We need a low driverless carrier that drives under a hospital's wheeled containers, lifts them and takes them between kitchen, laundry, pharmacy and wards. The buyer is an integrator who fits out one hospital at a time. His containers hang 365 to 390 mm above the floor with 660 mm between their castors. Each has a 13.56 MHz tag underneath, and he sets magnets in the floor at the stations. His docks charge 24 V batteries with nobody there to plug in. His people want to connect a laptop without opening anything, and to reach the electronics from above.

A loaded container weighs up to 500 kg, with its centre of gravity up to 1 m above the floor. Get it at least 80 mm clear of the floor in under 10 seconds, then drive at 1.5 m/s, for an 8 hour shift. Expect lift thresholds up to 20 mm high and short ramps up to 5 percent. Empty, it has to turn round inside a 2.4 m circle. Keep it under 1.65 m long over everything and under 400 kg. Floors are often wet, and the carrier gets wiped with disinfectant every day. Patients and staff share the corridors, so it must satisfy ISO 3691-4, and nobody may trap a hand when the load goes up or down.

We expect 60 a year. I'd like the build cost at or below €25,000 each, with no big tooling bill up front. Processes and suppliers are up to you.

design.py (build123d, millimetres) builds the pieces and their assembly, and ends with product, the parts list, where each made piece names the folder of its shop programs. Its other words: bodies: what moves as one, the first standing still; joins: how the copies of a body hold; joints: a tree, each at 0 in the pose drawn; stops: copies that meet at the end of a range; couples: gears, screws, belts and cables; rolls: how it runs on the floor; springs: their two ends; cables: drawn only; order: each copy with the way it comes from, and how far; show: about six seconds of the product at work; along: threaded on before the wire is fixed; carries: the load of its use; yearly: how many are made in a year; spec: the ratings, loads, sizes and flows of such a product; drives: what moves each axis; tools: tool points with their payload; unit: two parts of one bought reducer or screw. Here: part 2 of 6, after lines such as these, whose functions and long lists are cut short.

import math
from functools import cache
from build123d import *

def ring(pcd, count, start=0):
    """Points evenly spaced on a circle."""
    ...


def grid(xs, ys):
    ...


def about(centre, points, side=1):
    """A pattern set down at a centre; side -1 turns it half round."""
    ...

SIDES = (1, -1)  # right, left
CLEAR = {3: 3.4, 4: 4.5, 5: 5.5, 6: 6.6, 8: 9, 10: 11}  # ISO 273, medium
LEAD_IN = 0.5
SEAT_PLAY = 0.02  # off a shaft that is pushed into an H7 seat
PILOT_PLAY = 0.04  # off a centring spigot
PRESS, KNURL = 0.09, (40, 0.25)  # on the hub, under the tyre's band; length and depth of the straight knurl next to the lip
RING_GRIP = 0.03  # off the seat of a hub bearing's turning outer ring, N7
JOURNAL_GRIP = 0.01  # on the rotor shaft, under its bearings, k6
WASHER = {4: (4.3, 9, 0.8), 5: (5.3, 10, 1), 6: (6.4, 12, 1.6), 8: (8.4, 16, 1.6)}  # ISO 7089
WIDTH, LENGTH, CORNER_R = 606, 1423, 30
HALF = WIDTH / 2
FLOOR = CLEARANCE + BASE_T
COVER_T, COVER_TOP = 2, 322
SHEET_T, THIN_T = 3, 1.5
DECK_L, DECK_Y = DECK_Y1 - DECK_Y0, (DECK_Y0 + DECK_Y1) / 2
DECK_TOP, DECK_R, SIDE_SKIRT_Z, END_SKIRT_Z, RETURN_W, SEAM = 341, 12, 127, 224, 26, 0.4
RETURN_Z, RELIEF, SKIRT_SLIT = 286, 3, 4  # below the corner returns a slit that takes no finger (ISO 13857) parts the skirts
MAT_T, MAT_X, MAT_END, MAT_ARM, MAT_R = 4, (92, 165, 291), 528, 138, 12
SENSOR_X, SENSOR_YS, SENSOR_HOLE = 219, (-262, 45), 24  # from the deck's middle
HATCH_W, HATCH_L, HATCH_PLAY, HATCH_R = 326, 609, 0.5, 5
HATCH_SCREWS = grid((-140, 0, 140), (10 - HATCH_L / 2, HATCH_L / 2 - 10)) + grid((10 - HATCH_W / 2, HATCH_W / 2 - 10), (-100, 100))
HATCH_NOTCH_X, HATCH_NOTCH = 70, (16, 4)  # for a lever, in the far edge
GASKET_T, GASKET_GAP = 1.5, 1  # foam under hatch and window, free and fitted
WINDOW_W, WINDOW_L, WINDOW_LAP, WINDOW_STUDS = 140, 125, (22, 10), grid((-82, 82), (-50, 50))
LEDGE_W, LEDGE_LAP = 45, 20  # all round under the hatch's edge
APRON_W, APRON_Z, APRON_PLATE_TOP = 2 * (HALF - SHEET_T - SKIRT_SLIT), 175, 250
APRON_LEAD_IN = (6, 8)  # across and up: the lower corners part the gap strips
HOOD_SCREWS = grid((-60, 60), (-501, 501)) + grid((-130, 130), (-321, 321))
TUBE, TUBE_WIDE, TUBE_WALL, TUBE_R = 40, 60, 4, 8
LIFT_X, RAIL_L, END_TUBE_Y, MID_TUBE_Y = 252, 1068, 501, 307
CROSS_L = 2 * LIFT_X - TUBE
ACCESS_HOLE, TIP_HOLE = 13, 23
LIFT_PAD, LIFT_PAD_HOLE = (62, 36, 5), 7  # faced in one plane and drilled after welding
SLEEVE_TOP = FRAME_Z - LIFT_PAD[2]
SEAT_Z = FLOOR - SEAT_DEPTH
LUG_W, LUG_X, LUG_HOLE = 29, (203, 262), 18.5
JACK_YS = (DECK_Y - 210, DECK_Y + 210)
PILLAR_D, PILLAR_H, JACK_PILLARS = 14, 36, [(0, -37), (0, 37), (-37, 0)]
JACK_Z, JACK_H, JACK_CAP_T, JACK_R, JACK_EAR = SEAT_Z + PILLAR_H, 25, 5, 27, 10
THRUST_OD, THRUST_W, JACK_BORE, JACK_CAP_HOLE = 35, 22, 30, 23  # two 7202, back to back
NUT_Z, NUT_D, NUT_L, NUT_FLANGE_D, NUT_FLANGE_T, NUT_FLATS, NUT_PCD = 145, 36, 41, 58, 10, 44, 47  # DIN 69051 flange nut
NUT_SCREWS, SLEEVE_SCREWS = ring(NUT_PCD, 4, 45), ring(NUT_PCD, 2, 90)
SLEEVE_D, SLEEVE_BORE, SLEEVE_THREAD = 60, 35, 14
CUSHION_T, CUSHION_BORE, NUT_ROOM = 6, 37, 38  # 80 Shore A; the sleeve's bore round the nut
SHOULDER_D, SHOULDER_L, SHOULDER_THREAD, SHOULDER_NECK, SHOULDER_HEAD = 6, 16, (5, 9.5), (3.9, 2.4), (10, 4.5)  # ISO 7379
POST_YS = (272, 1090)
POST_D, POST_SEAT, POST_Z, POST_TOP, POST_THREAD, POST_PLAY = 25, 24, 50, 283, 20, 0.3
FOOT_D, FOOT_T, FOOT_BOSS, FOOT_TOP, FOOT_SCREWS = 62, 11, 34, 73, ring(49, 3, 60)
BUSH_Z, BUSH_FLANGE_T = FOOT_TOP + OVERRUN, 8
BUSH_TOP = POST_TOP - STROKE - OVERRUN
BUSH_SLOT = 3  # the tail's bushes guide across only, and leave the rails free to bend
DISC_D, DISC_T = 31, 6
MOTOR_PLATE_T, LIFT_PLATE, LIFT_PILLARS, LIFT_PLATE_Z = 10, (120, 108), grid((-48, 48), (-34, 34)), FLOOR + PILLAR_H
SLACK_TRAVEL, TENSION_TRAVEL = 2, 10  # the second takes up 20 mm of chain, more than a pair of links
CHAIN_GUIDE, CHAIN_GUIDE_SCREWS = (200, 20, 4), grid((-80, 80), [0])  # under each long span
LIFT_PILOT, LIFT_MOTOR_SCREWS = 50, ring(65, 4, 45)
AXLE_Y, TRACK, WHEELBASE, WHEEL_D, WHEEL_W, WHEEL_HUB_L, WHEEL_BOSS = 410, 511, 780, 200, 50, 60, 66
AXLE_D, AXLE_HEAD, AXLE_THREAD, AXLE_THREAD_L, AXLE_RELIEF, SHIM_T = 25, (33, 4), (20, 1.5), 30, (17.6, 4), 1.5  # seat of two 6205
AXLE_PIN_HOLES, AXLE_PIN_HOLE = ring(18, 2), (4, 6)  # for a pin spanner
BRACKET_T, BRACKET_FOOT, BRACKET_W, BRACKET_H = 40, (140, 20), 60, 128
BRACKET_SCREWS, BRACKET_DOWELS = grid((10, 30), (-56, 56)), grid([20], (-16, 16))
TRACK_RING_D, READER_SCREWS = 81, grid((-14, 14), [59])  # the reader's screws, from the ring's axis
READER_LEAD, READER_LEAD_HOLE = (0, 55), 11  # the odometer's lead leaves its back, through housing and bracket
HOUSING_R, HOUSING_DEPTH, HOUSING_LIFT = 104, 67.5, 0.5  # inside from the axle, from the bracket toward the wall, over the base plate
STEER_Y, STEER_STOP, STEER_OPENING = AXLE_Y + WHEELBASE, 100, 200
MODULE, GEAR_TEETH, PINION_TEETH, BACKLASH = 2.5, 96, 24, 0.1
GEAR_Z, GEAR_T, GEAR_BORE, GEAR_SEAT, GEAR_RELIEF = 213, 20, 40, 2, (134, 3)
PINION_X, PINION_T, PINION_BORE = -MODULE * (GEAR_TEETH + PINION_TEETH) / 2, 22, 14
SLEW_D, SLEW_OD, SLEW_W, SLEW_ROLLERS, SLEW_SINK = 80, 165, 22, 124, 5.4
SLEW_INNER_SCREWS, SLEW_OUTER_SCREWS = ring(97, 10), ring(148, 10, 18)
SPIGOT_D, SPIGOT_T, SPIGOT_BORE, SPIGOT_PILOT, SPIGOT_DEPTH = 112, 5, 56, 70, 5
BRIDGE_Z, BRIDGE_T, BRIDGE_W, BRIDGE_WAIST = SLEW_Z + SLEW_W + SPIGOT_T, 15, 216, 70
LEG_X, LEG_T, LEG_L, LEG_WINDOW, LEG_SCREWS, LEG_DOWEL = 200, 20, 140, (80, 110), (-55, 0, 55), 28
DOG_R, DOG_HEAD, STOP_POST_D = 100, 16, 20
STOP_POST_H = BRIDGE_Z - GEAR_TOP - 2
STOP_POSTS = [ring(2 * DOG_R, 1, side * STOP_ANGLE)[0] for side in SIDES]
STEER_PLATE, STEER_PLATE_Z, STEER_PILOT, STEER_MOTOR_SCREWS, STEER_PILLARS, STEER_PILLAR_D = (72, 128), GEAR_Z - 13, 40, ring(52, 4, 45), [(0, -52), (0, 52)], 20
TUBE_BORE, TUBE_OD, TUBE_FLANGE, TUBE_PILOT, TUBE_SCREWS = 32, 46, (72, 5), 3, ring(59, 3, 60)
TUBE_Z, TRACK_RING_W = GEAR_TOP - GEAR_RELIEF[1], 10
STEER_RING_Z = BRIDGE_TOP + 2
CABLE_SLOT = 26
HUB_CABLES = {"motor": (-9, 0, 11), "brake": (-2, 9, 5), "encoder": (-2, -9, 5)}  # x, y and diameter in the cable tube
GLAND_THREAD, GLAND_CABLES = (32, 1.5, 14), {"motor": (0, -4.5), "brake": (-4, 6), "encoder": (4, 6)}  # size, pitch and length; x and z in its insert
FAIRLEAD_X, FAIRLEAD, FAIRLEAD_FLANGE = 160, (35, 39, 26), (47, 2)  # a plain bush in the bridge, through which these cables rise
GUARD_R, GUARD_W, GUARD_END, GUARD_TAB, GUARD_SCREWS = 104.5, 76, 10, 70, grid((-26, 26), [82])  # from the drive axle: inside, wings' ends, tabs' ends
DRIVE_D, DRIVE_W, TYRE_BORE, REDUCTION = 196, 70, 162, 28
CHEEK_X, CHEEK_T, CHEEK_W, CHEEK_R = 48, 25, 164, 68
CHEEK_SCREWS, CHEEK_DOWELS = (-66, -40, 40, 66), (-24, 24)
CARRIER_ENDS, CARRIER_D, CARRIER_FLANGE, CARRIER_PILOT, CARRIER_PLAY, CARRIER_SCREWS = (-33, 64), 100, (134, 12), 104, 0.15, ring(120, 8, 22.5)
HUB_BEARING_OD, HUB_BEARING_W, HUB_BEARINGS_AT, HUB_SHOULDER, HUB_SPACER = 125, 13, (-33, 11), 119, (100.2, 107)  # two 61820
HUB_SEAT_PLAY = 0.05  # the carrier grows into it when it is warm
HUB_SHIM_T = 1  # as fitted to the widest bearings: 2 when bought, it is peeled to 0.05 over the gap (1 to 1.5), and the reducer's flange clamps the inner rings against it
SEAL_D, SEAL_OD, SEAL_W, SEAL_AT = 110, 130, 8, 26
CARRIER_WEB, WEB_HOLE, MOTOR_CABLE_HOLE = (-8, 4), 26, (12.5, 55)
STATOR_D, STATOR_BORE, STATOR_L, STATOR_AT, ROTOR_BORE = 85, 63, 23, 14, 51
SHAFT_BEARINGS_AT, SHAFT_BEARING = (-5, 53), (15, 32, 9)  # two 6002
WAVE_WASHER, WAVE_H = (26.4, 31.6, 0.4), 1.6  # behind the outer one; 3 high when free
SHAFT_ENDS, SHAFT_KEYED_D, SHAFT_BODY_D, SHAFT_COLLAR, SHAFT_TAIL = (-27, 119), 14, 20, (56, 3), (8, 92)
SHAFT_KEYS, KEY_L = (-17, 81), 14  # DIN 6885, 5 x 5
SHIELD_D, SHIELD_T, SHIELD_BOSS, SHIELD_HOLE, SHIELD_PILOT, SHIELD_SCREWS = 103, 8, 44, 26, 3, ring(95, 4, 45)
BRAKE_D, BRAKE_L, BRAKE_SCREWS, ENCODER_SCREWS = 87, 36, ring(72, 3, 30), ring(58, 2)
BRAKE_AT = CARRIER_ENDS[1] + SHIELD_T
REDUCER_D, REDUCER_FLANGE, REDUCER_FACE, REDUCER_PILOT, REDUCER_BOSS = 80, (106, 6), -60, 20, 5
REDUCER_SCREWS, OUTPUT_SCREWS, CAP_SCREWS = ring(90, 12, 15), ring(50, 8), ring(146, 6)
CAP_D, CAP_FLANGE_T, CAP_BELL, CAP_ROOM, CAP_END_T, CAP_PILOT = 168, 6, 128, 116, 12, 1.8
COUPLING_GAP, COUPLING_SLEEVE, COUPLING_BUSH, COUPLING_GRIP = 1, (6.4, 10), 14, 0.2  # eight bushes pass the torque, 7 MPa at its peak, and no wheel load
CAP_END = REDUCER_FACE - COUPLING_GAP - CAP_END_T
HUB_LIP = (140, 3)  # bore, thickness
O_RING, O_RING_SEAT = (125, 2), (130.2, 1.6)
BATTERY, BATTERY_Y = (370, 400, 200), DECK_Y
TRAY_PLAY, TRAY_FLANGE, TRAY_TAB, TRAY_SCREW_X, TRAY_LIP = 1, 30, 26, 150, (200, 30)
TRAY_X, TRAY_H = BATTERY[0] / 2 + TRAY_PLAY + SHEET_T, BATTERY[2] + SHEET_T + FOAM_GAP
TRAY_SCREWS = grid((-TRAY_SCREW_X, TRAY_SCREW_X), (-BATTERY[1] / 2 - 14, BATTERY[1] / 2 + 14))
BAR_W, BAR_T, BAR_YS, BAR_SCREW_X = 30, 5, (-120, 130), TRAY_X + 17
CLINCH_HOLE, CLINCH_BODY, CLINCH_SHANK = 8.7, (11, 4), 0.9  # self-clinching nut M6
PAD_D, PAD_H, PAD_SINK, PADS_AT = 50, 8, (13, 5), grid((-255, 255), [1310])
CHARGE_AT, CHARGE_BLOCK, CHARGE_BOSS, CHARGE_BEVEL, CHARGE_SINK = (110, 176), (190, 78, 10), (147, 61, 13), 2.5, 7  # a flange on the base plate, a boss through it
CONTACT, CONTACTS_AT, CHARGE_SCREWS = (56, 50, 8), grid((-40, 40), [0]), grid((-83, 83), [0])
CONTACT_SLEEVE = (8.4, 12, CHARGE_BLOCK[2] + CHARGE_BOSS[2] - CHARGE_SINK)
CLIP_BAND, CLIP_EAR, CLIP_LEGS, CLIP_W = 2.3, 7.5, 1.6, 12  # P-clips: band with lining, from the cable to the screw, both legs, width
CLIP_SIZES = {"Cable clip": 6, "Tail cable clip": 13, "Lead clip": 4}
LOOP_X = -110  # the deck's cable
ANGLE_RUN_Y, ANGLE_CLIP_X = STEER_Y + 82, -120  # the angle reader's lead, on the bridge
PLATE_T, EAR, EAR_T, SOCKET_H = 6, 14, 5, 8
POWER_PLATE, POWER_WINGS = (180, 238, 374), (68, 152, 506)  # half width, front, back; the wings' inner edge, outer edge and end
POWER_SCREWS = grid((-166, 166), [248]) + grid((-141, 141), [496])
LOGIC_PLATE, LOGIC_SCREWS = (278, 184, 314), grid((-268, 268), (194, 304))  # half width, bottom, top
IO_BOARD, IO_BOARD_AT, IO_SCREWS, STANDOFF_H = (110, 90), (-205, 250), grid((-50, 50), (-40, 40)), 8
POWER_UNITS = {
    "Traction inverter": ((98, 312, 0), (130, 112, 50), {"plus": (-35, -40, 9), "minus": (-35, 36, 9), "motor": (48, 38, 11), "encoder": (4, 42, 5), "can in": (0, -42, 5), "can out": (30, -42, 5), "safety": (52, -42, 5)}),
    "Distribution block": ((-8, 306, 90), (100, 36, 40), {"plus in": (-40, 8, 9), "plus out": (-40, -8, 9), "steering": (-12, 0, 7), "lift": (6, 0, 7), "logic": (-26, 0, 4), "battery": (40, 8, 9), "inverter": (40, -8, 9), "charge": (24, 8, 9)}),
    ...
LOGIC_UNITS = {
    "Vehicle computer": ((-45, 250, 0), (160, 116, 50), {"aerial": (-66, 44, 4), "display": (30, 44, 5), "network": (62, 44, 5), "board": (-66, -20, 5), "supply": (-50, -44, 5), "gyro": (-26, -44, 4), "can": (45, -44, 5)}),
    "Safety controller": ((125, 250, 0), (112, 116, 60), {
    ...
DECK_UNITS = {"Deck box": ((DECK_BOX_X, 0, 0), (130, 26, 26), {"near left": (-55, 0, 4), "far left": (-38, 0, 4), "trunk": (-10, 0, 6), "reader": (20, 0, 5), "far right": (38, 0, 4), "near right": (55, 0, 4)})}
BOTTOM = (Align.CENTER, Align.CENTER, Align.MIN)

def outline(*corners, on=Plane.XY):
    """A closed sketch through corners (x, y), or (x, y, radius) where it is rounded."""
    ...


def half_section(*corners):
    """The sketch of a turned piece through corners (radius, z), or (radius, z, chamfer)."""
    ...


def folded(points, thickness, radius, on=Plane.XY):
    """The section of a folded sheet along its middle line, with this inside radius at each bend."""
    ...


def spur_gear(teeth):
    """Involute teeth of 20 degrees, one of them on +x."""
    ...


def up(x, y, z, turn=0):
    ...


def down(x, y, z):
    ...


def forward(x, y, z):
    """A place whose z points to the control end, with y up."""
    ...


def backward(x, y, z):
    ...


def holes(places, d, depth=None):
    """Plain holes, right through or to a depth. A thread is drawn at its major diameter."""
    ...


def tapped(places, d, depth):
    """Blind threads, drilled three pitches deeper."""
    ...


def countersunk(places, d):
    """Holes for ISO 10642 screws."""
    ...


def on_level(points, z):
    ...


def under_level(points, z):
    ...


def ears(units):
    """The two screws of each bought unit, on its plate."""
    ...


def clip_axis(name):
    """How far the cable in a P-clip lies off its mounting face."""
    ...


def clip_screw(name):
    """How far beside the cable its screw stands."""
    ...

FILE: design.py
# Deck: x and y from its middle


def make_deck_hood():
    """One folded sheet, top face on z = 0. At their tops the side skirts return round the corners and are welded to the end skirts."""
    side, end, cap = DECK_TOP - SIDE_SKIRT_Z, DECK_TOP - END_SKIRT_Z, DECK_TOP - RETURN_Z
    seam_x, top = HALF - RETURN_W, (Align.CENTER, Align.CENTER, Align.MAX)
    sides, fronts = grid((SHEET_T / 2 - HALF, HALF - SHEET_T / 2), [0]), grid([0], ((SHEET_T - DECK_L) / 2, (DECK_L - SHEET_T) / 2))
    with BuildPart() as room:
        with Locations((0, 0, -SHEET_T)):
            Box(WIDTH - 2 * SHEET_T, DECK_L - 2 * SHEET_T, cap, align=top)
        fillet(room.edges() - room.edges().group_by(Axis.Z)[0], DECK_R - SHEET_T)
    with BuildPart() as hood:
        Box(WIDTH, DECK_L, cap, align=top)
        fillet(hood.edges() - hood.edges().group_by(Axis.Z)[0], DECK_R)
        add(room.part, mode=Mode.SUBTRACT)
        ends = (-(DECK_L - DECK_R) / 2, (DECK_L - DECK_R) / 2)
        with Locations(*grid((DECK_R / 2 - HALF, HALF - DECK_R / 2), ends)):
            Box(DECK_R, DECK_R, DECK_R, align=top, mode=Mode.SUBTRACT)  # for the ball corners
        with Locations(*on_level(grid((SEAM / 2 - seam_x, seam_x - SEAM / 2), ends), -DECK_R)):
            Box(SEAM, DECK_R, cap, align=top, mode=Mode.SUBTRACT)
        with Locations(*on_level(grid((RETURN_W / 2 - HALF, HALF - RETURN_W / 2), ends), -DECK_R)):
            Box(RETURN_W, DECK_R, SEAM, align=top, mode=Mode.SUBTRACT)
        with Locations(*on_level(sides, -cap)):
            Box(SHEET_T, DECK_L - 2 * (DECK_R + RELIEF), RELIEF, align=top)
        with Locations(*on_level(fronts, -cap)):
            Box(2 * (seam_x - SEAM), SHEET_T, RELIEF, align=top)
        with Locations(*on_level(sides, -cap - RELIEF)):
            Box(SHEET_T, DECK_L, side - cap - RELIEF, align=top)  # side skirts
        with Locations(*on_level(fronts, -cap - RELIEF)):
            Box(APRON_W, SHEET_T, end - cap - RELIEF, align=top)  # end skirts
        with BuildSketch():
            RectangleRounded(HATCH_W + 2 * HATCH_PLAY, HATCH_L + 2 * HATCH_PLAY, HATCH_R + HATCH_PLAY)
        extrude(amount=-SHEET_T, mode=Mode.SUBTRACT)
        holes(grid((-SENSOR_X, SENSOR_X), SENSOR_YS), SENSOR_HOLE)
        countersunk(HOOD_SCREWS, 4)
    return hood.part


def make_hatch():
    with BuildPart() as hatch:
        with BuildSketch():
            RectangleRounded(HATCH_W, HATCH_L, HATCH_R)
            RectangleRounded(WINDOW_W, WINDOW_L, 4, mode=Mode.SUBTRACT)
            with Locations((HATCH_NOTCH_X, HATCH_L / 2)):
                RectangleRounded(HATCH_NOTCH[0], 2 * HATCH_NOTCH[1], 2, mode=Mode.SUBTRACT)
        extrude(amount=SHEET_T)
        countersunk(on_level(HATCH_SCREWS, SHEET_T), 4)
        holes(WINDOW_STUDS, 4)  # for self-clinching studs
    return hatch.part


def rim_sheet(outside, inside, thickness):
    """A closed frame; outside and inside are width, length and corner radius."""
    with BuildPart() as frame:
        with BuildSketch():
            RectangleRounded(*outside)
            RectangleRounded(*inside, mode=Mode.SUBTRACT)
        extrude(amount=thickness)
    return frame.part


HATCH_OPENING = (HATCH_W - 2 * LEDGE_LAP, HATCH_L - 2 * LEDGE_LAP, HATCH_R)
WINDOW_PANE = (WINDOW_W + 2 * WINDOW_LAP[0], WINDOW_L + 2 * WINDOW_LAP[1], 6)


def make_hatch_ledge():
    with BuildPart() as ledge:
        add(rim_sheet((HATCH_OPENING[0] + 2 * LEDGE_W, HATCH_OPENING[1] + 2 * LEDGE_W, HATCH_R), HATCH_OPENING, SHEET_T))
        holes(HATCH_SCREWS, 4)
        holes([(x, y) for x, y in HOOD_SCREWS if abs(y) < END_TUBE_Y], CLEAR[4])
    return ledge.part


def make_hatch_gasket():
    with BuildPart() as gasket:
        add(rim_sheet((HATCH_W, HATCH_L, HATCH_R), HATCH_OPENING, GASKET_T))
        holes(HATCH_SCREWS, CLEAR[4])
    return gasket.part


def make_window_gasket():
    with BuildPart() as gasket:
        add(rim_sheet(WINDOW_PANE, (WINDOW_W, WINDOW_L, 4), GASKET_T))
        holes(WINDOW_STUDS, CLEAR[4])
    return gasket.part


def make_reader_window():
    with BuildPart() as window:
        with BuildSketch():
            RectangleRounded(*WINDOW_PANE)
        extrude(amount=SHEET_T)
        holes(WINDOW_STUDS, CLEAR[4])
    return window.part


def make_deck_mat():
    tip, inner, outer = MAT_X
    arm = MAT_END - MAT_ARM
    with BuildPart() as mat:
        extrude(outline((tip, -MAT_END, 2), (outer, -MAT_END, MAT_R), (outer, MAT_END, MAT_R), (tip, MAT_END, 2), (tip, arm, 2), (inner, arm, 2), (inner, -arm, 2), (tip, -arm, 2)), MAT_T)
        holes(grid([SENSOR_X], SENSOR_YS), SENSOR_HOLE)
    return mat.part


def apron_sheet(top, thickness):
    half, foot, knee = APRON_W / 2, APRON_W / 2 - APRON_LEAD_IN[0], APRON_Z + APRON_LEAD_IN[1]
    with BuildPart() as sheet:
        extrude(outline((-half, knee, 3), (-foot, APRON_Z, 3), (foot, APRON_Z, 3), (half, knee, 3), (half, top), (-half, top)), thickness)
    return sheet.part


def make_apron():
    """It carries the end skirt's face on, flush, to below the lid of the raised deck: no edge closes on the lid."""
    return apron_sheet(END_SKIRT_Z - SEAM, SHEET_T)


def make_apron_plate():  # it backs the whole apron
    return apron_sheet(APRON_PLATE_TOP, COVER_T)


def box_tube(width, length):
    """EN 10219 hollow section, along x."""
    with BuildPart() as tube:
        with BuildSketch(Plane.YZ):
            RectangleRounded(width, TUBE, TUBE_R)
            RectangleRounded(width - 2 * TUBE_WALL, TUBE - 2 * TUBE_WALL, TUBE_R - TUBE_WALL, mode=Mode.SUBTRACT)
        extrude(amount=length / 2, both=True)
    return tube.part


def make_lift_rail():
    screws = [(y - DECK_Y + offset, 0) for y in JACK_YS + POST_YS for _, offset in SLEEVE_SCREWS]
    with BuildPart() as rail:
        add(box_tube(TUBE, RAIL_L))
        holes(under_level(screws, -TUBE / 2), LIFT_PAD_HOLE, 2 * TUBE_WALL)
        holes(on_level(screws, TUBE / 2), ACCESS_HOLE, 2 * TUBE_WALL)
        holes(under_level([(y - DECK_Y, 0) for y in JACK_YS], -TUBE / 2), TIP_HOLE, 2 * TUBE_WALL)  # for the ball screws' tips
    return rail.part


def make_lift_pad():
    """Its z points down from the rail."""
    with BuildPart() as pad:
        with BuildSketch():
            RectangleRounded(LIFT_PAD[1], LIFT_PAD[0], 6)
        extrude(amount=LIFT_PAD[2])
        holes([(0, 0)], TIP_HOLE)
        holes(SLEEVE_SCREWS, LIFT_PAD_HOLE)
    return pad.part


def make_end_tube():
    with BuildPart() as tube:
        add(box_tube(TUBE, CROSS_L))
        holes(on_level([(x, 0) for x, y in HOOD_SCREWS if y == END_TUBE_Y], TUBE / 2), 4, 2 * TUBE_WALL)
    return tube.part


def make_middle_tube():
    """Under the hatch's ledge; its +y side faces the deck's middle."""
    with BuildPart() as tube:
        add(box_tube(TUBE_WIDE, CROSS_L))
        holes(on_level([(x, y + MID_TUBE_Y) for x, y in HOOD_SCREWS if -END_TUBE_Y < y < 0], TUBE / 2), 4, 2 * TUBE_WALL)
        holes(on_level([(x, y + MID_TUBE_Y) for x, y in HATCH_SCREWS if y < TUBE_WIDE / 2 - MID_TUBE_Y], TUBE / 2), LIFT_PAD_HOLE, 2 * TUBE_WALL)  # for the hatch screws' tips
        holes([backward(x, TUBE_WIDE / 2, 0) for x, _ in ears(DECK_UNITS)], 4, 2 * TUBE_WALL)
    return tube.part


def make_sensor_lug():
    with BuildPart() as lug:
        extrude(outline((LUG_X[0], -LUG_W / 2, 6), (LUG_X[1], -LUG_W / 2), (LUG_X[1], LUG_W / 2), (LUG_X[0], LUG_W / 2, 6)), SHEET_T)
        holes([(SENSOR_X, 0)], LUG_HOLE)
    return lug.part


# Lift


def sleeve(length, bore, depth, screws, thread):
    """A column under the lift frame, bored out at its lower end."""
    with BuildPart() as column:
        revolve(half_section((bore / 2, 0, LEAD_IN), (SLEEVE_D / 2, 0, LEAD_IN), (SLEEVE_D / 2, length, LEAD_IN), (SLEEVE_BORE / 2, length, LEAD_IN), (SLEEVE_BORE / 2, depth + 1), (bore / 2, depth)))
        tapped(under_level(screws, 0), thread, SLEEVE_THREAD + 4)
        tapped(on_level(SLEEVE_SCREWS, length), thread, SLEEVE_THREAD + 2)
    return column.part


def make_nut_sleeve():
    """A rocking strut; it stands clear of the nut's body."""
    return sleeve(SLEEVE_TOP - NUT_Z - 2 * CUSHION_T, NUT_ROOM, NUT_L, NUT_SCREWS, SHOULDER_THREAD[0])


def make_nut_cushion():
    """One under and one over each nut sleeve: 0.6 thinner under the full load."""
    with BuildPart() as cushion:
        add(make_ring(CUSHION_BORE, NUT_FLANGE_D, CUSHION_T))
        holes(NUT_SCREWS + SLEEVE_SCREWS, SHOULDER_D + 0.2)
    return cushion.part


def make_guide_sleeve():
    """Its seat is H7."""
    return sleeve(SLEEVE_TOP - BUSH_Z - BUSH_FLANGE_T, NUT_D, BUSH_TOP - BUSH_Z - BUSH_FLANGE_T + 2, SLEEVE_SCREWS, 6)


def make_guide_bush():
    """Its two ends are the lift's hard stops."""
    bore, body, length = (POST_D + POST_PLAY) / 2, (NUT_D - 2 * PILOT_PLAY) / 2, BUSH_TOP - BUSH_Z
    with BuildPart() as bush:
        revolve(half_section((bore, 0, 1), (SLEEVE_D / 2, 0, LEAD_IN), (SLEEVE_D / 2, BUSH_FLANGE_T, LEAD_IN), (body, BUSH_FLANGE_T), (body, length, 1), (bore, length, LEAD_IN)))
        holes(SLEEVE_SCREWS, CLEAR[6])
    return bush.part


def make_slotted_bush():
    with BuildPart() as bush:
        add(make_guide_bush())
        with BuildSketch():
            SlotCenterToCenter(BUSH_SLOT, POST_D + POST_PLAY, rotation=90)
        extrude(amount=BUSH_TOP - BUSH_Z, mode=Mode.SUBTRACT)
    return bush.part


def make_guide_post():
    """Ground shafting, turned down where it stands in its foot."""
    radius, seat, step, length = POST_D / 2, (POST_SEAT - SEAT_PLAY) / 2, FOOT_TOP - POST_Z, POST_TOP - POST_Z
    with BuildPart() as post:
        revolve(half_section((0, 0), (seat, 0, 1), (seat, step), (radius, step + 1), (radius, length, 1), (0, length)))
        tapped([down(0, 0, 0), up(0, 0, length)], 8, POST_THREAD + 2)
    return post.part


def make_post_foot():
    floor, height = POST_Z - SEAT_Z, FOOT_TOP - SEAT_Z
    with BuildPart() as foot:
        revolve(half_section((0, 0), (FOOT_D / 2, 0, LEAD_IN), (FOOT_D / 2, FOOT_T, LEAD_IN), (FOOT_BOSS / 2, FOOT_T), (FOOT_BOSS / 2, height, LEAD_IN), (POST_SEAT / 2, height, LEAD_IN), (POST_SEAT / 2, floor), (0, floor)))
        countersunk([down(0, 0, 0)], 8)
        holes(FOOT_SCREWS, CLEAR[6])
    return foot.part


def make_stop_disc():
    with BuildPart() as disc:
        revolve(half_section((0, 0), (DISC_D / 2, 0), (DISC_D / 2, DISC_T, LEAD_IN), (0, DISC_T)))
        countersunk([up(0, 0, DISC_T)], 8)
    return disc.part


def jack_outline():
    reach = JACK_PILLARS[1][1] + JACK_EAR
    return outline((JACK_R, -2 * JACK_EAR, JACK_EAR), (JACK_R, 2 * JACK_EAR, JACK_EAR), (JACK_EAR, reach, 8), (-JACK_EAR, reach, 8), (-reach, JACK_EAR, 8), (-reach, -JACK_EAR, 8), (-JACK_EAR, -reach, 8), (JACK_EAR, -reach, 8))


def make_jack_housing():
    with BuildPart() as housing:
        extrude(jack_outline(), JACK_H)
        holes([(0, 0)], JACK_BORE)
        with Locations((0, 0, JACK_H)):
            CounterSinkHole(THRUST_OD / 2, THRUST_OD / 2 + LEAD_IN, THRUST_W, 90)  # H7
        holes(JACK_PILLARS, CLEAR[8])
    return housing.part


def make_jack_cap():
    """It holds the screw's bearings down when the lift runs onto its lower stops."""
    with BuildPart() as cap:
        extrude(jack_outline(), JACK_CAP_T)
        holes([(0, 0)], JACK_CAP_HOLE)
        holes(JACK_PILLARS, CLEAR[8])
    return cap.part


def make_lift_motor_plate():
    """It slides on its slots to tension the chain."""
    with BuildPart() as plate:
        with BuildSketch():
            with Locations((0, (TENSION_TRAVEL - SLACK_TRAVEL) / 2)):
                RectangleRounded(*LIFT_PLATE, 8)
                with Locations(*LIFT_PILLARS):
                    SlotCenterToCenter(TENSION_TRAVEL + SLACK_TRAVEL, CLEAR[8], rotation=90, mode=Mode.SUBTRACT)
        extrude(amount=MOTOR_PLATE_T)
        holes([(0, 0)], LIFT_PILOT + 0.4)
        holes(LIFT_MOTOR_SCREWS, CLEAR[6])
    return plate.part


def make_chain_guide():
    with BuildPart() as guide:
        with BuildSketch():
            RectangleRounded(*CHAIN_GUIDE[:2], 4)
        extrude(amount=CHAIN_GUIDE[2])
        countersunk(on_level(CHAIN_GUIDE_SCREWS, CHAIN_GUIDE[2]), 4)
    return guide.part


# Load wheels


def make_wheel_bracket():
    """x along the vehicle, y up from the base plate, z along the axle."""
    foot, toe, half, axle = BRACKET_FOOT[0] / 2, BRACKET_FOOT[1], BRACKET_W / 2, WHEEL_D / 2 - FLOOR
    with BuildPart() as bracket:
        extrude(outline((-foot, 0), (foot, 0), (foot, toe, 3), (half, toe, 12), (half, BRACKET_H, 10), (-half, BRACKET_H, 10), (-half, toe, 12), (-foot, toe, 3)), BRACKET_T)
        with Locations((0, axle, BRACKET_T)):
            CounterSinkHole(AXLE_D / 2, AXLE_D / 2 + LEAD_IN, counter_sink_angle=90)  # H7
        tapped(on_level(about((0, axle), READER_SCREWS), BRACKET_T), 3, 8)
        holes(about((0, axle), [READER_LEAD]), READER_LEAD_HOLE)
        holes([forward(x, 0, z) for z, x in BRACKET_SCREWS], CLEAR[10])
        holes([forward(x, 0, z) for z, x in BRACKET_DOWELS], 8, 14)  # dowels, H7
    return bracket.part


def make_wheel_housing():
    """About the axle, y up; its side lies on the bracket at z = 0, and the long wall closes it. It keeps the wheel's spray from the electrics and the lift."""
    mid, foot, corner = HOUSING_R + THIN_T / 2, FLOOR + HOUSING_LIFT - WHEEL_D / 2, 3 * THIN_T
    reach = HOUSING_R + THIN_T - corner
    with BuildPart() as housing:
        extrude(folded([(-mid, foot), (-mid, mid), (mid, mid), (mid, foot)], THIN_T, THIN_T, Plane.XY.offset(corner)), HOUSING_DEPTH - corner)
        extrude(folded([(mid, corner), (mid, THIN_T / 2), (reach, THIN_T / 2)], THIN_T, THIN_T, Plane.YZ), reach, both=True)
        with Locations((0, (foot + reach) / 2)):
            Box(2 * (HOUSING_R - SEAM), reach - foot, THIN_T, align=BOTTOM)
            with Locations((-mid, 0), (mid, 0)):
                Box(THIN_T, reach - foot, corner, align=BOTTOM)  # the ends lap the side's edges
        holes([(0, 0)], AXLE_D + 0.5)
        holes(READER_SCREWS, CLEAR[3])
        holes([READER_LEAD], READER_LEAD_HOLE)
    return housing.part


def make_axle():
    head, thread, relief = AXLE_HEAD[0] / 2, AXLE_THREAD[0] / 2, AXLE_RELIEF[0] / 2
    seat, shoulder = (AXLE_D - SEAT_PLAY) / 2, 2 - WHEEL_HUB_L - SHIM_T - THIN_T - BRACKET_T
    with BuildPart() as axle:
        revolve(half_section((0, AXLE_HEAD[1]), (head, AXLE_HEAD[1], 1), (head, 0), (seat, 0), (seat, shoulder, 1), (relief, shoulder), (relief, shoulder - AXLE_RELIEF[1]),
                             (thread, shoulder - AXLE_RELIEF[1]), (thread, shoulder - AXLE_THREAD_L, 1.2), (0, shoulder - AXLE_THREAD_L)))
        holes(on_level(AXLE_PIN_HOLES, AXLE_HEAD[1]), *AXLE_PIN_HOLE)
    return axle.part


def make_anti_tip_pad():
    with BuildPart() as pad:
        revolve(half_section((0, 0), (PAD_D / 2, 0), (PAD_D / 2, PAD_H, 5), (0, PAD_H)))
        with Locations((0, 0, PAD_H)):
            CounterBoreHole(CLEAR[6] / 2, PAD_SINK[0] / 2, PAD_SINK[1])
    return pad.part


# Steering


def make_bridge_leg():
    height = BRIDGE_Z - FLOOR
    with BuildPart() as leg:
        with BuildSketch():
            with Locations((0, height / 2)):
                Rectangle(LEG_L, height)
                RectangleRounded(*LEG_WINDOW, 20, mode=Mode.SUBTRACT)
        extrude(amount=LEG_T)
        tapped([forward(x, 0, LEG_T / 2) for x in LEG_SCREWS] + [backward(x, height, LEG_T / 2) for x in LEG_SCREWS], 8, 18)
        holes([backward(LEG_DOWEL, height, LEG_T / 2)], 8, 14)  # dowel, H7
    return leg.part


def make_bridge():
    end, leg, wide = LEG_X + LEG_T / 2, LEG_L / 2, BRIDGE_W / 2
    with BuildPart() as bridge:
        extrude(outline((end, -leg, 5), (end, leg, 5), (BRIDGE_WAIST, wide, 50), (-BRIDGE_WAIST, wide, 50), (-end, leg, 5), (-end, -leg, 5), (-BRIDGE_WAIST, -wide, 50), (BRIDGE_WAIST, -wide, 50)), BRIDGE_T)
        holes([(0, 0)], SPIGOT_PILOT)  # H7
        holes([(FAIRLEAD_X, 0)], FAIRLEAD[1])  # H7
        with Locations(*on_level(SLEW_INNER_SCREWS, BRIDGE_T)):
            CounterBoreHole(CLEAR[5] / 2, 5, 5.5)
        holes(grid((-LEG_X, LEG_X), LEG_SCREWS) + STOP_POSTS + about((PINION_X, 0), STEER_PILLARS), CLEAR[8])
        holes([(side * LEG_X, side * LEG_DOWEL) for side in SIDES], 8)  # dowels, H7
        holes(READER_SCREWS, 3)
        holes([(ANGLE_CLIP_X, ANGLE_RUN_Y - STEER_Y - clip_screw("Lead clip"))], 5)
    return bridge.part


def make_bearing_spigot():
    """It centres the slewing bearing's inner ring under the bridge."""
    bore, low, high = SPIGOT_BORE / 2, (SLEW_D - PILOT_PLAY) / 2, (SPIGOT_PILOT - PILOT_PLAY) / 2
    top = SPIGOT_T + SPIGOT_DEPTH
    with BuildPart() as spigot:
        revolve(half_section((bore, -SPIGOT_DEPTH, LEAD_IN), (low, -SPIGOT_DEPTH, LEAD_IN), (low, 0), (SPIGOT_D / 2, 0), (SPIGOT_D / 2, SPIGOT_T), (high, SPIGOT_T), (high, top, LEAD_IN), (bore, top, LEAD_IN)))
        holes(SLEW_INNER_SCREWS, CLEAR[5])
    return spigot.part


def make_steering_gear():
    """Gear and turntable in one: the bearing sits in its top, and the fork cheek hangs under it."""
    cheek, floor = CHEEK_X + CHEEK_T / 2, GEAR_T - GEAR_RELIEF[1]
    bore, relief, seat, blank = GEAR_BORE / 2, GEAR_RELIEF[0] / 2, SLEW_OD / 2, MODULE * (GEAR_TEETH / 2 + 2)
    with BuildPart() as gear:
        revolve(half_section((bore, 0), (blank, 0), (blank, GEAR_T), (seat, GEAR_T, LEAD_IN), (seat, GEAR_T - GEAR_SEAT), (relief, GEAR_T - GEAR_SEAT), (relief, floor), (bore, floor, LEAD_IN)))  # seat H7
        with BuildSketch():
            SlotCenterPoint((cheek / 2, 0), (cheek, 0), CABLE_SLOT)
        extrude(amount=GEAR_T, mode=Mode.SUBTRACT)
        with Locations(*on_level(grid([cheek], CHEEK_SCREWS), GEAR_T)):
            CounterBoreHole(CLEAR[10] / 2, 9, 13.5)
        holes(grid([cheek], CHEEK_DOWELS), 8)  # dowels, H7
        holes(SLEW_OUTER_SCREWS, 5)
        holes(TUBE_SCREWS, 4)
        holes([(-DOG_R, 0)], 10)
        extrude(spur_gear(GEAR_TEETH), GEAR_T, mode=Mode.INTERSECT)
    return gear.part


def make_steering_pinion():
    with BuildPart() as pinion:
        extrude(spur_gear(PINION_TEETH), PINION_T)
        holes([(0, 0)], PINION_BORE)
        Box(PINION_BORE / 2 + 2.3, 5, PINION_T, align=(Align.MIN, Align.CENTER, Align.MIN), mode=Mode.SUBTRACT)  # DIN 6885 keyway
    return pinion.part


def make_steering_motor_plate():
    with BuildPart() as plate:
        with BuildSketch():
            RectangleRounded(*STEER_PLATE, 20)
        extrude(amount=MOTOR_PLATE_T)
        holes([(0, 0)], STEER_PILOT + 0.4)
        countersunk(on_level(STEER_MOTOR_SCREWS, MOTOR_PLATE_T), 4)
        holes(STEER_PILLARS, 8)
    return plate.part


def make_stop_post():
    with BuildPart() as post:
        revolve(half_section((0, 0), (STOP_POST_D / 2, 0, LEAD_IN), (STOP_POST_D / 2, STOP_POST_H, LEAD_IN), (0, STOP_POST_H)))
        holes([(0, 0)], 8)
    return post.part


def make_cable_tube():
    """It leads the hub drive's cables down the steering axis, and carries the angle ring."""
    bore, pilot, flange = TUBE_BORE / 2, (GEAR_BORE - PILOT_PLAY) / 2, TUBE_FLANGE[0] / 2
    shoulder = STEER_RING_Z - TUBE_Z
    top = shoulder + TRACK_RING_W + 1
    with BuildPart() as tube:
        revolve(half_section((bore, -TUBE_PILOT, 1.5), (pilot, -TUBE_PILOT, LEAD_IN), (pilot, 0), (flange, 0), (flange, TUBE_FLANGE[1]), (TUBE_OD / 2, TUBE_FLANGE[1]), (TUBE_OD / 2, shoulder),
                             (pilot, shoulder), (pilot, top, LEAD_IN), (bore, top, 1.5)))
        holes(TUBE_SCREWS, CLEAR[4])
    return tube.part


def make_fork_cheek():
    """About the hub's axis, y up. The cables come down through its slot."""
    top, half, slot = GEAR_Z - DRIVE_D / 2, CHEEK_W / 2, CABLE_SLOT / 2
    with BuildPart() as cheek:
        extrude(outline((-half, top), (-half, 0, 100), (-CHEEK_R / 2 - 4, -CHEEK_R, 30), (CHEEK_R / 2 + 4, -CHEEK_R, 30), (half, 0, 100), (half, top)), CHEEK_T)
        holes([(0, 0)], CARRIER_PILOT)  # H7
        Box(2 * slot, top, CHEEK_T, align=(Align.CENTER, Align.MIN, Align.MIN), mode=Mode.SUBTRACT)
        holes(CARRIER_SCREWS, CLEAR[6])
        tapped([backward(x, top, CHEEK_T / 2) for x in CHEEK_SCREWS], 10, 21)
        holes([backward(x, top, CHEEK_T / 2) for x in CHEEK_DOWELS], 8, 14)  # dowels, H7
        tapped(under_level(GUARD_SCREWS, 0), 5, 10)
    return cheek.part


def make_tyre_guard():
    """About the hub's axis, y up: a mudguard, and the floor on which the hub's cables cross the tread."""
    mid, tab, width = GUARD_R + THIN_T / 2, CHEEK_X - THIN_T / 2, (GUARD_W - CABLE_SLOT) / 2
    facet = mid * math.tan(math.radians(22.5))
    with BuildPart() as guard:
        extrude(folded([(-mid, GUARD_END), (-mid, facet), (-facet, mid), (facet, mid), (mid, facet), (mid, GUARD_END)], THIN_T, THIN_T), GUARD_W / 2, both=True)
        for side in SIDES:
            extrude(folded([(mid, GUARD_W / 2), (mid, tab), (GUARD_TAB, tab)], THIN_T, THIN_T, Plane.YZ.offset(side * (CABLE_SLOT + width) / 2)), width / 2, both=True)
        holes(on_level(GUARD_SCREWS, CHEEK_X), CLEAR[5], 2 * THIN_T)
    return guard.part


# Hub drive: z along the axle, y up


def make_hub_carrier():
    """The fixed axle and the motor's housing: the reducer sits in one end, the stator in the other, and the wheel runs outside."""
    near, far = CARRIER_ENDS
    seat, flange, pilot = (CARRIER_D - HUB_SEAT_PLAY) / 2, CARRIER_FLANGE[0] / 2, (CARRIER_PILOT - CARRIER_PLAY) / 2
    shoulder, flange_at, bearing = HUB_BEARINGS_AT[1] + HUB_BEARING_W + HUB_SHIM_T, CHEEK_X - CARRIER_FLANGE[1], SHAFT_BEARING[1] / 2
    room, stator = REDUCER_D / 2, STATOR_D / 2
    with BuildPart() as carrier:
        revolve(half_section(
            (room, near, LEAD_IN), (seat, near, LEAD_IN), (seat, shoulder), (SEAL_D / 2, shoulder, 1), (SEAL_D / 2, flange_at), (flange, flange_at, LEAD_IN), (flange, CHEEK_X, LEAD_IN), (pilot, CHEEK_X), (pilot, far, LEAD_IN),
            (stator, far, LEAD_IN), (stator, STATOR_AT), (room, STATOR_AT), (room, CARRIER_WEB[1]), (bearing, CARRIER_WEB[1], LEAD_IN), (bearing, SHAFT_BEARINGS_AT[0]), (WEB_HOLE / 2, SHAFT_BEARINGS_AT[0]),
            (WEB_HOLE / 2, CARRIER_WEB[0]), (room, CARRIER_WEB[0])))
        holes(CARRIER_SCREWS, 6)
        tapped(under_level(REDUCER_SCREWS, near), 4, 12)
        tapped(on_level(SHIELD_SCREWS, far), 4, 10)
        holes([backward(0, pilot, MOTOR_CABLE_HOLE[1])], MOTOR_CABLE_HOLE[0], 14)
    return carrier.part


def make_end_shield():
    """It holds the shaft's outer bearing, and its face is the brake's friction face."""
    face, start, pilot = CARRIER_ENDS[1], SHAFT_BEARINGS_AT[1], (STATOR_D - PILOT_PLAY) / 2
    bearing, lip = SHAFT_BEARING[1] / 2, start + SHAFT_BEARING[2] + WAVE_H
    with BuildPart() as shield:
        revolve(half_section((bearing, start, LEAD_IN), (SHIELD_BOSS / 2, start, LEAD_IN), (SHIELD_BOSS / 2, face - SHIELD_PILOT), (pilot, face - SHIELD_PILOT, LEAD_IN), (pilot, face), (SHIELD_D / 2, face),
                             (SHIELD_D / 2, BRAKE_AT, LEAD_IN), (SHIELD_HOLE / 2, BRAKE_AT, LEAD_IN), (SHIELD_HOLE / 2, lip), (bearing, lip)))
        holes(SHIELD_SCREWS, CLEAR[4])
        holes(BRAKE_SCREWS, 4)
    return shield.part


def make_rotor_shaft():
    near, far = SHAFT_ENDS
    keyed, journal, body, drum = (SHAFT_KEYED_D - SEAT_PLAY) / 2, (SHAFT_BEARING[0] + JOURNAL_GRIP) / 2, SHAFT_BODY_D / 2, (ROTOR_BORE - PILOT_PLAY) / 2
    first, second = SHAFT_BEARINGS_AT[0] + SHAFT_BEARING[2], SHAFT_BEARINGS_AT[1]
    collar, tail, rotor = SHAFT_COLLAR[0] / 2, (SHAFT_TAIL[0] - SEAT_PLAY) / 2, STATOR_AT - 2
    with BuildPart() as shaft:
        revolve(half_section(
            (0, near), (keyed, near, LEAD_IN), (keyed, SHAFT_BEARINGS_AT[0]), (journal, SHAFT_BEARINGS_AT[0] + 1), (journal, first), (body, first), (body, rotor - SHAFT_COLLAR[1]), (collar, rotor - SHAFT_COLLAR[1]), (collar, rotor),
            (drum, rotor), (drum, rotor + STATOR_L + 4, LEAD_IN), (body, rotor + STATOR_L + 4), (body, second), (journal, second), (journal, CARRIER_ENDS[1]), (keyed, CARRIER_ENDS[1] + 1),
            (keyed, SHAFT_TAIL[1], LEAD_IN), (tail, SHAFT_TAIL[1]), (tail, far, LEAD_IN), (0, far)))
        with BuildSketch(Plane.YZ.offset(SHAFT_KEYED_D / 2 - 3)):
            with Locations(*grid([0], SHAFT_KEYS)):
                SlotOverall(KEY_L, 5, rotation=90)
        extrude(amount=4, mode=Mode.SUBTRACT)
    return shaft.part

def make_wheel_hub():
    """The tyre is pressed over a knurl against its lip, and the cap shuts it in."""
    half, outer, seat = DRIVE_W / 2, (TYRE_BORE + PRESS) / 2, (HUB_BEARING_OD - RING_GRIP) / 2
    recess, lip, end = HUB_LIP[0] / 2, CAP_D / 2, half + HUB_LIP[1]
    first, second, groove = HUB_BEARINGS_AT[0] + HUB_BEARING_W, HUB_BEARINGS_AT[1], O_RING_SEAT[0] / 2
    with BuildPart() as hub:
        revolve(half_section((groove, -half), (outer, -half, 1), (outer, half), (lip, half), (lip, end, LEAD_IN), (recess, end), (recess, half), (SEAL_OD / 2, half, LEAD_IN),
                             (SEAL_OD / 2, SEAL_AT), (seat, SEAL_AT, LEAD_IN), (seat, second), (HUB_SHOULDER / 2, second),
                             (HUB_SHOULDER / 2, first), (seat, first), (seat, O_RING_SEAT[1] - half), (groove, O_RING_SEAT[1] - half)))
        tapped(under_level(CAP_SCREWS, -half), 6, 12)
    return hub.part


def make_hub_spacer():
    """Between the inner rings of the wheel's bearings."""
    bore, outer, length = HUB_SPACER[0] / 2, HUB_SPACER[1] / 2, HUB_BEARINGS_AT[1] - HUB_BEARINGS_AT[0] - HUB_BEARING_W
    with BuildPart() as spacer:
        revolve(half_section((bore, 0, LEAD_IN), (outer, 0), (outer, length), (bore, length, LEAD_IN)))
    return spacer.part


def make_hub_cap():
    """It takes the torque from the reducer's flange through bushes, and is centred by the wheel alone. Its low rim is the inner wall of the O-ring's groove."""
    face, pilot, room = -DRIVE_W / 2, (HUB_BEARING_OD - RING_GRIP - PILOT_PLAY) / 2, CAP_ROOM / 2
    floor, recess = REDUCER_FACE - COUPLING_GAP, REDUCER_PILOT / 2 + COUPLING_GAP
    with BuildPart() as cap:
        revolve(half_section((0, CAP_END), (CAP_BELL / 2, CAP_END, 4), (CAP_BELL / 2, face - CAP_FLANGE_T), (CAP_D / 2, face - CAP_FLANGE_T, LEAD_IN), (CAP_D / 2, face), (pilot, face),
                             (pilot, face + CAP_PILOT, 0.3), (room, face + CAP_PILOT), (room, floor), (recess, floor, LEAD_IN), (recess, floor - REDUCER_BOSS), (0, floor - REDUCER_BOSS)))
        holes(CAP_SCREWS, CLEAR[6])
        holes(OUTPUT_SCREWS, COUPLING_BUSH)
    return cap.part


# Battery, charging and electrics


def make_battery_tray():
    """A hat section, with a lip at each end."""
    mid, half, end = SHEET_T / 2, TRAY_X - SHEET_T / 2, BATTERY[1] / 2 + TRAY_PLAY
    brim, top = TRAY_X + TRAY_FLANGE, TRAY_H - mid
    with BuildPart() as tray:
        extrude(folded([(-brim, top), (-half, top), (-half, mid), (half, mid), (half, top), (brim, top)], SHEET_T, SHEET_T, Plane.XZ), end - TRAY_TAB, both=True)
        Box(2 * TRAY_X - 6 * SHEET_T, 2 * (end + TRAY_TAB), SHEET_T, align=BOTTOM)
        for side in SIDES:
            with Locations((0, side * (end + TRAY_TAB / 2 - SHEET_T), 0)):
                Box(TRAY_LIP[0] + 4 * SHEET_T, TRAY_TAB + 6 * SHEET_T, SHEET_T, align=BOTTOM, mode=Mode.SUBTRACT)
            lip = [(side * (end - 4 * SHEET_T), mid), (side * (end + SHEET_T + mid), mid), (side * (end + SHEET_T + mid), TRAY_LIP[1])]
            extrude(folded(lip, SHEET_T, SHEET_T, Plane.YZ), TRAY_LIP[0] / 2, both=True)
        holes(TRAY_SCREWS, CLEAR[8])
        holes(grid((-BAR_SCREW_X, BAR_SCREW_X), BAR_YS), CLINCH_HOLE)
    return tray.part


def make_battery_bar():
    with BuildPart() as bar:
        with BuildSketch():
            RectangleRounded(2 * (TRAY_X + TRAY_FLANGE), BAR_W, 6)
        extrude(amount=BAR_T)
        holes(grid((-BAR_SCREW_X, BAR_SCREW_X), [0]), CLEAR[6])
        holes([(LOOP_X + clip_screw("Cable clip"), 0)], 5)
    return bar.part


def make_power_plate():
    half, front, back = POWER_PLATE
    inner, outer, end = POWER_WINGS
    with BuildPart() as plate:
        extrude(outline((-half, front, 6), (half, front, 6), (half, back, 6), (outer, back, 6), (outer, end, 6), (inner, end, 6), (inner, back, 6),
                        (-inner, back, 6), (-inner, end, 6), (-outer, end, 6), (-outer, back, 6), (-half, back, 6)), PLATE_T)
        holes(POWER_SCREWS, CLEAR[6])
        holes(ears(POWER_UNITS), 4)
    return plate.part


def make_logic_plate():
    half, bottom, top = LOGIC_PLATE
    with BuildPart() as plate:
        extrude(outline((-half, bottom, 6), (half, bottom, 6), (half, top, 6), (-half, top, 6)), PLATE_T)
        holes(LOGIC_SCREWS, CLEAR[4])
        holes(ears(LOGIC_UNITS), 4)
        holes(about(IO_BOARD_AT, IO_SCREWS), 3)
    return plate.part


def make_charge_block():
    """Its z points to the floor. It keeps contacts, studs and lugs clear of the base plate, and its bevelled boss guards the contacts."""
    flange = CHARGE_BLOCK[2]
    sole = flange + CHARGE_BOSS[2]
    with BuildPart() as block:
        with BuildSketch():
            RectangleRounded(*CHARGE_BLOCK[:2], 10)
        extrude(amount=flange)
        with BuildSketch():
            RectangleRounded(*CHARGE_BOSS[:2], 10)
        extrude(amount=sole)
        chamfer(block.edges().group_by(Axis.Z)[-1], CHARGE_BEVEL)
        with BuildSketch(Plane.XY.offset(sole)):
            with Locations(*CONTACTS_AT):
                RectangleRounded(CONTACT[0] + 0.6, CONTACT[1] + 0.6, 8.3)
        extrude(amount=-CHARGE_SINK, mode=Mode.SUBTRACT)
        holes(CONTACTS_AT, CONTACT_SLEEVE[1] + 0.2)
        holes(CHARGE_SCREWS, CLEAR[6])
    return block.part


def make_charge_contact():
    with BuildPart() as contact:
        with BuildSketch():
            RectangleRounded(*CONTACT[:2], 8)
        extrude(amount=CONTACT[2])
        countersunk([up(0, 0, CONTACT[2])], 8)
    return contact.part


# Standard parts

HEAD_D = {3: 5.5, 4: 7, 5: 8.5, 6: 10, 8: 13, 10: 16}  # ISO 4762
RING_EDGE = 0.3  # on bearing rings
HEX_KEY = {3: 2.5, 4: 3, 5: 4, 6: 5, 8: 6, 10: 8}


def screw_body(d, length, head, key, top, socket):
    """A shank along -z under a head's half section, with a hexagon socket."""
    with BuildPart() as screw:
        revolve(half_section((0, -length), (d / 2, -length, min(0.12 * d, 0.8)), *head, (0, top)))
        with BuildSketch(Plane.XY.offset(top)):
            RegularPolygon(key / 2, 6, major_radius=False)
        extrude(amount=-socket, mode=Mode.SUBTRACT)
    return screw.part


@cache
def make_cap_screw(d, length):
    return screw_body(d, length, [(d / 2, 0), (HEAD_D[d] / 2, 0), (HEAD_D[d] / 2, d, 0.08 * d)], HEX_KEY[d], d, 0.55 * d)


@cache
def make_button_screw(d, length):
    return screw_body(d, length, [(d / 2, 0), (0.95 * d, 0), (0.95 * d, 0.08 * d), (0.8 * d, 0.3 * d), (0.42 * d, 0.55 * d)], 0.6 * d, 0.55 * d, 0.33 * d)


@cache
def make_sunk_screw(d, length):
    return screw_body(d, length, [(d / 2, -0.62 * d), (1.12 * d, 0)], 0.625 * d, 0, 0.44 * d)


def make_set_screw(d, length):
    return screw_body(d, length, [(d / 2, 0)], d / 2, 0, 0.4 * length)


@cache
def make_shoulder_screw():
    """Its shoulder stands on z = 0."""
    (d, length), (neck, neck_l), (head, head_h) = SHOULDER_THREAD, SHOULDER_NECK, SHOULDER_HEAD
    top = SHOULDER_L + head_h
    steps = [(d / 2, -neck_l), (neck / 2, -neck_l), (neck / 2, 0), (SHOULDER_D / 2, 0), (SHOULDER_D / 2, SHOULDER_L), (head / 2, SHOULDER_L), (head / 2, top, 0.4)]
    return screw_body(d, length, steps, 3, top, 2.4)


def make_tapping_screw():
    with BuildPart() as screw:
        revolve(half_section((0, -9.5), (0.3, -9.5), (1.45, -7.2), (1.45, 0), (2.75, 0), (2.75, 2.4, 0.9), (0, 2.4)))
        with Locations(up(0, 0, 2.4), up(0, 0, 2.4, 90)):
            Box(2.8, 0.6, 2.2, mode=Mode.SUBTRACT)
    return screw.part


@cache
def make_nut(d, flats, height):
    with BuildPart() as nut:
        with BuildSketch():
            RegularPolygon(flats / 2, 6, major_radius=False, rotation=30)
            Circle(d / 2, mode=Mode.SUBTRACT)
        extrude(amount=height)
    return nut.part


def make_locking_nut():
    """M20, with its nylon collar."""
    with BuildPart() as nut:
        add(make_nut(AXLE_THREAD[0], 30, 18))
        revolve(half_section((10, 18), (14, 18), (14, 24, 2), (10, 24)))
    return nut.part


def make_clinch_nut():
    with BuildPart() as nut:
        revolve(half_section((3, -CLINCH_SHANK), (CLINCH_HOLE / 2, -CLINCH_SHANK), (CLINCH_HOLE / 2, 0), (CLINCH_BODY[0] / 2, 0), (CLINCH_BODY[0] / 2, CLINCH_BODY[1]), (3, CLINCH_BODY[1])))
    return nut.part


def make_wave_washer():
    bore, outer, sheet = WAVE_WASHER
    wave = lambda d: Edge.make_spline([(x, y, (WAVE_H - sheet) / 2 * (1 + math.cos(3 * math.atan2(y, x)))) for x, y in ring(d, 36)], periodic=True)
    with BuildPart() as washer:
        extrude(Face.make_surface_from_curves(wave(bore), wave(outer)), sheet, dir=(0, 0, 1))
    return washer.part


@cache
def make_ring(bore, outer, length):
    """A washer, shim, spacer or ring nut."""
    with BuildPart() as part:
        revolve(half_section((bore / 2, 0), (outer / 2, 0), (outer / 2, length), (bore / 2, length)))
    return part.part


@cache
def make_pin(d, length):
    with BuildPart() as pin:
        revolve(half_section((0, 0), (d / 2, 0, 0.1 * d), (d / 2, length, 0.1 * d), (0, length)))
    return pin.part


def make_stud():
    """Its flush head is left out"""
    with BuildPart() as stud:
        revolve(half_section((0, 0), (2, 0), (2, 16, 0.45), (0, 16)))
    return stud.part


def make_standoff():
    with BuildPart() as standoff:
        with BuildSketch():
            RegularPolygon(2.75, 6, major_radius=False)
        extrude(amount=STANDOFF_H)
        with Locations(down(0, 0, 0)):
            Cylinder(1.5, 5, align=BOTTOM)
        holes([up(0, 0, STANDOFF_H)], 3, 6)
    return standoff.part


@cache
def make_key(width, length):
    """DIN 6885 A, along z, standing on x = 0."""
    with BuildPart() as key:
        with BuildSketch(Plane.YZ):
            SlotOverall(length, width, rotation=90)
        extrude(amount=width)
    return key.part


@cache
def make_inner_ring(bore, outer, width):
    race = bore / 2 + 0.16 * (outer - bore)
    with BuildPart() as part:
        revolve(half_section((bore / 2, 0, RING_EDGE), (race, 0), (race, width), (bore / 2, width, RING_EDGE)))
    return part.part


@cache
def make_outer_ring(bore, outer, width):
    """With balls and seals, which stand back from the faces."""
    seal, face = bore / 2 + 0.16 * (outer - bore) + 0.05, outer / 2 - 0.12 * (outer - bore)
    with BuildPart() as part:
        revolve(half_section((seal, 0.3), (face, 0.3), (face, 0), (outer / 2, 0, RING_EDGE), (outer / 2, width, RING_EDGE), (face, width), (face, width - 0.3), (seal, width - 0.3)))
    return part.part


def make_o_ring():
    with BuildPart() as o_ring:
        Torus(sum(O_RING) / 2, O_RING[1] / 2)
    return o_ring.part


def make_lip_seal():
    lip, outer = SEAL_D / 2, SEAL_OD / 2
    with BuildPart() as seal:
        revolve(half_section((outer, 0), (outer, SEAL_W), (lip + 2, SEAL_W), (lip, 4), (lip, 2.5), (lip + 2.5, 2.5), (lip + 3.5, SEAL_W - 2), (outer - 2, SEAL_W - 2), (outer - 2, 0)))
    return seal.part


def make_grommet(hole, sheet):
    bore, groove, rim = hole / 2 - 4, hole / 2, hole / 2 + min(3, hole / 10)
    with BuildPart() as grommet:
        revolve(half_section((bore, -2.5, 1), (rim, -2.5, 1), (rim, 0), (groove, 0), (groove, sheet), (rim, sheet), (rim, sheet + 2.5, 1), (bore, sheet + 2.5, 1)))
    return grommet.part


def make_cable_gland():
    """Body, dome nut and insert as one, on the bulkhead's face at z = 0"""
    (d, _, length), flats, hexagon, height = GLAND_THREAD, 36, 22, 35
    with BuildPart() as gland:
        revolve(half_section((0, -length), (d / 2, -length, 0.7), (d / 2, 0), (flats / 2 - 1, 0), (flats / 2 - 1, height, 5), (0, height)))
        with BuildSketch():
            RegularPolygon(flats / 2, 6, major_radius=False, rotation=30)
        extrude(amount=hexagon)
        for name, at in GLAND_CABLES.items():
            holes([at], HUB_CABLES[name][2])
    return gland.part


def make_fairlead():
    """Its flange lies on z = 0."""
    (bore, outer, length), (flange, thick) = FAIRLEAD, FAIRLEAD_FLANGE
    with BuildPart() as bush:
        revolve(half_section((bore / 2, thick - length, 0.6), (outer / 2, thick - length, 0.6), (outer / 2, 0), (flange / 2, 0), (flange / 2, thick), (bore / 2, thick, 0.6)))
    return bush.part


def make_p_clip(name):
    """Closed, band and lining as one"""
    radius = clip_axis(name)
    with BuildPart() as clip:
        with BuildSketch(Plane.XZ):
            with Locations((0, radius)):
                Circle(radius)
            Rectangle(clip_screw(name) + CLIP_W / 2, CLIP_LEGS, align=Align.MIN)
            with Locations((0, radius)):
                Circle(CLIP_SIZES[name] / 2 + 0.05, mode=Mode.SUBTRACT)
        extrude(amount=CLIP_W / 2, both=True)
        holes([(clip_screw(name), 0)], WASHER[5][0])
    return clip.part
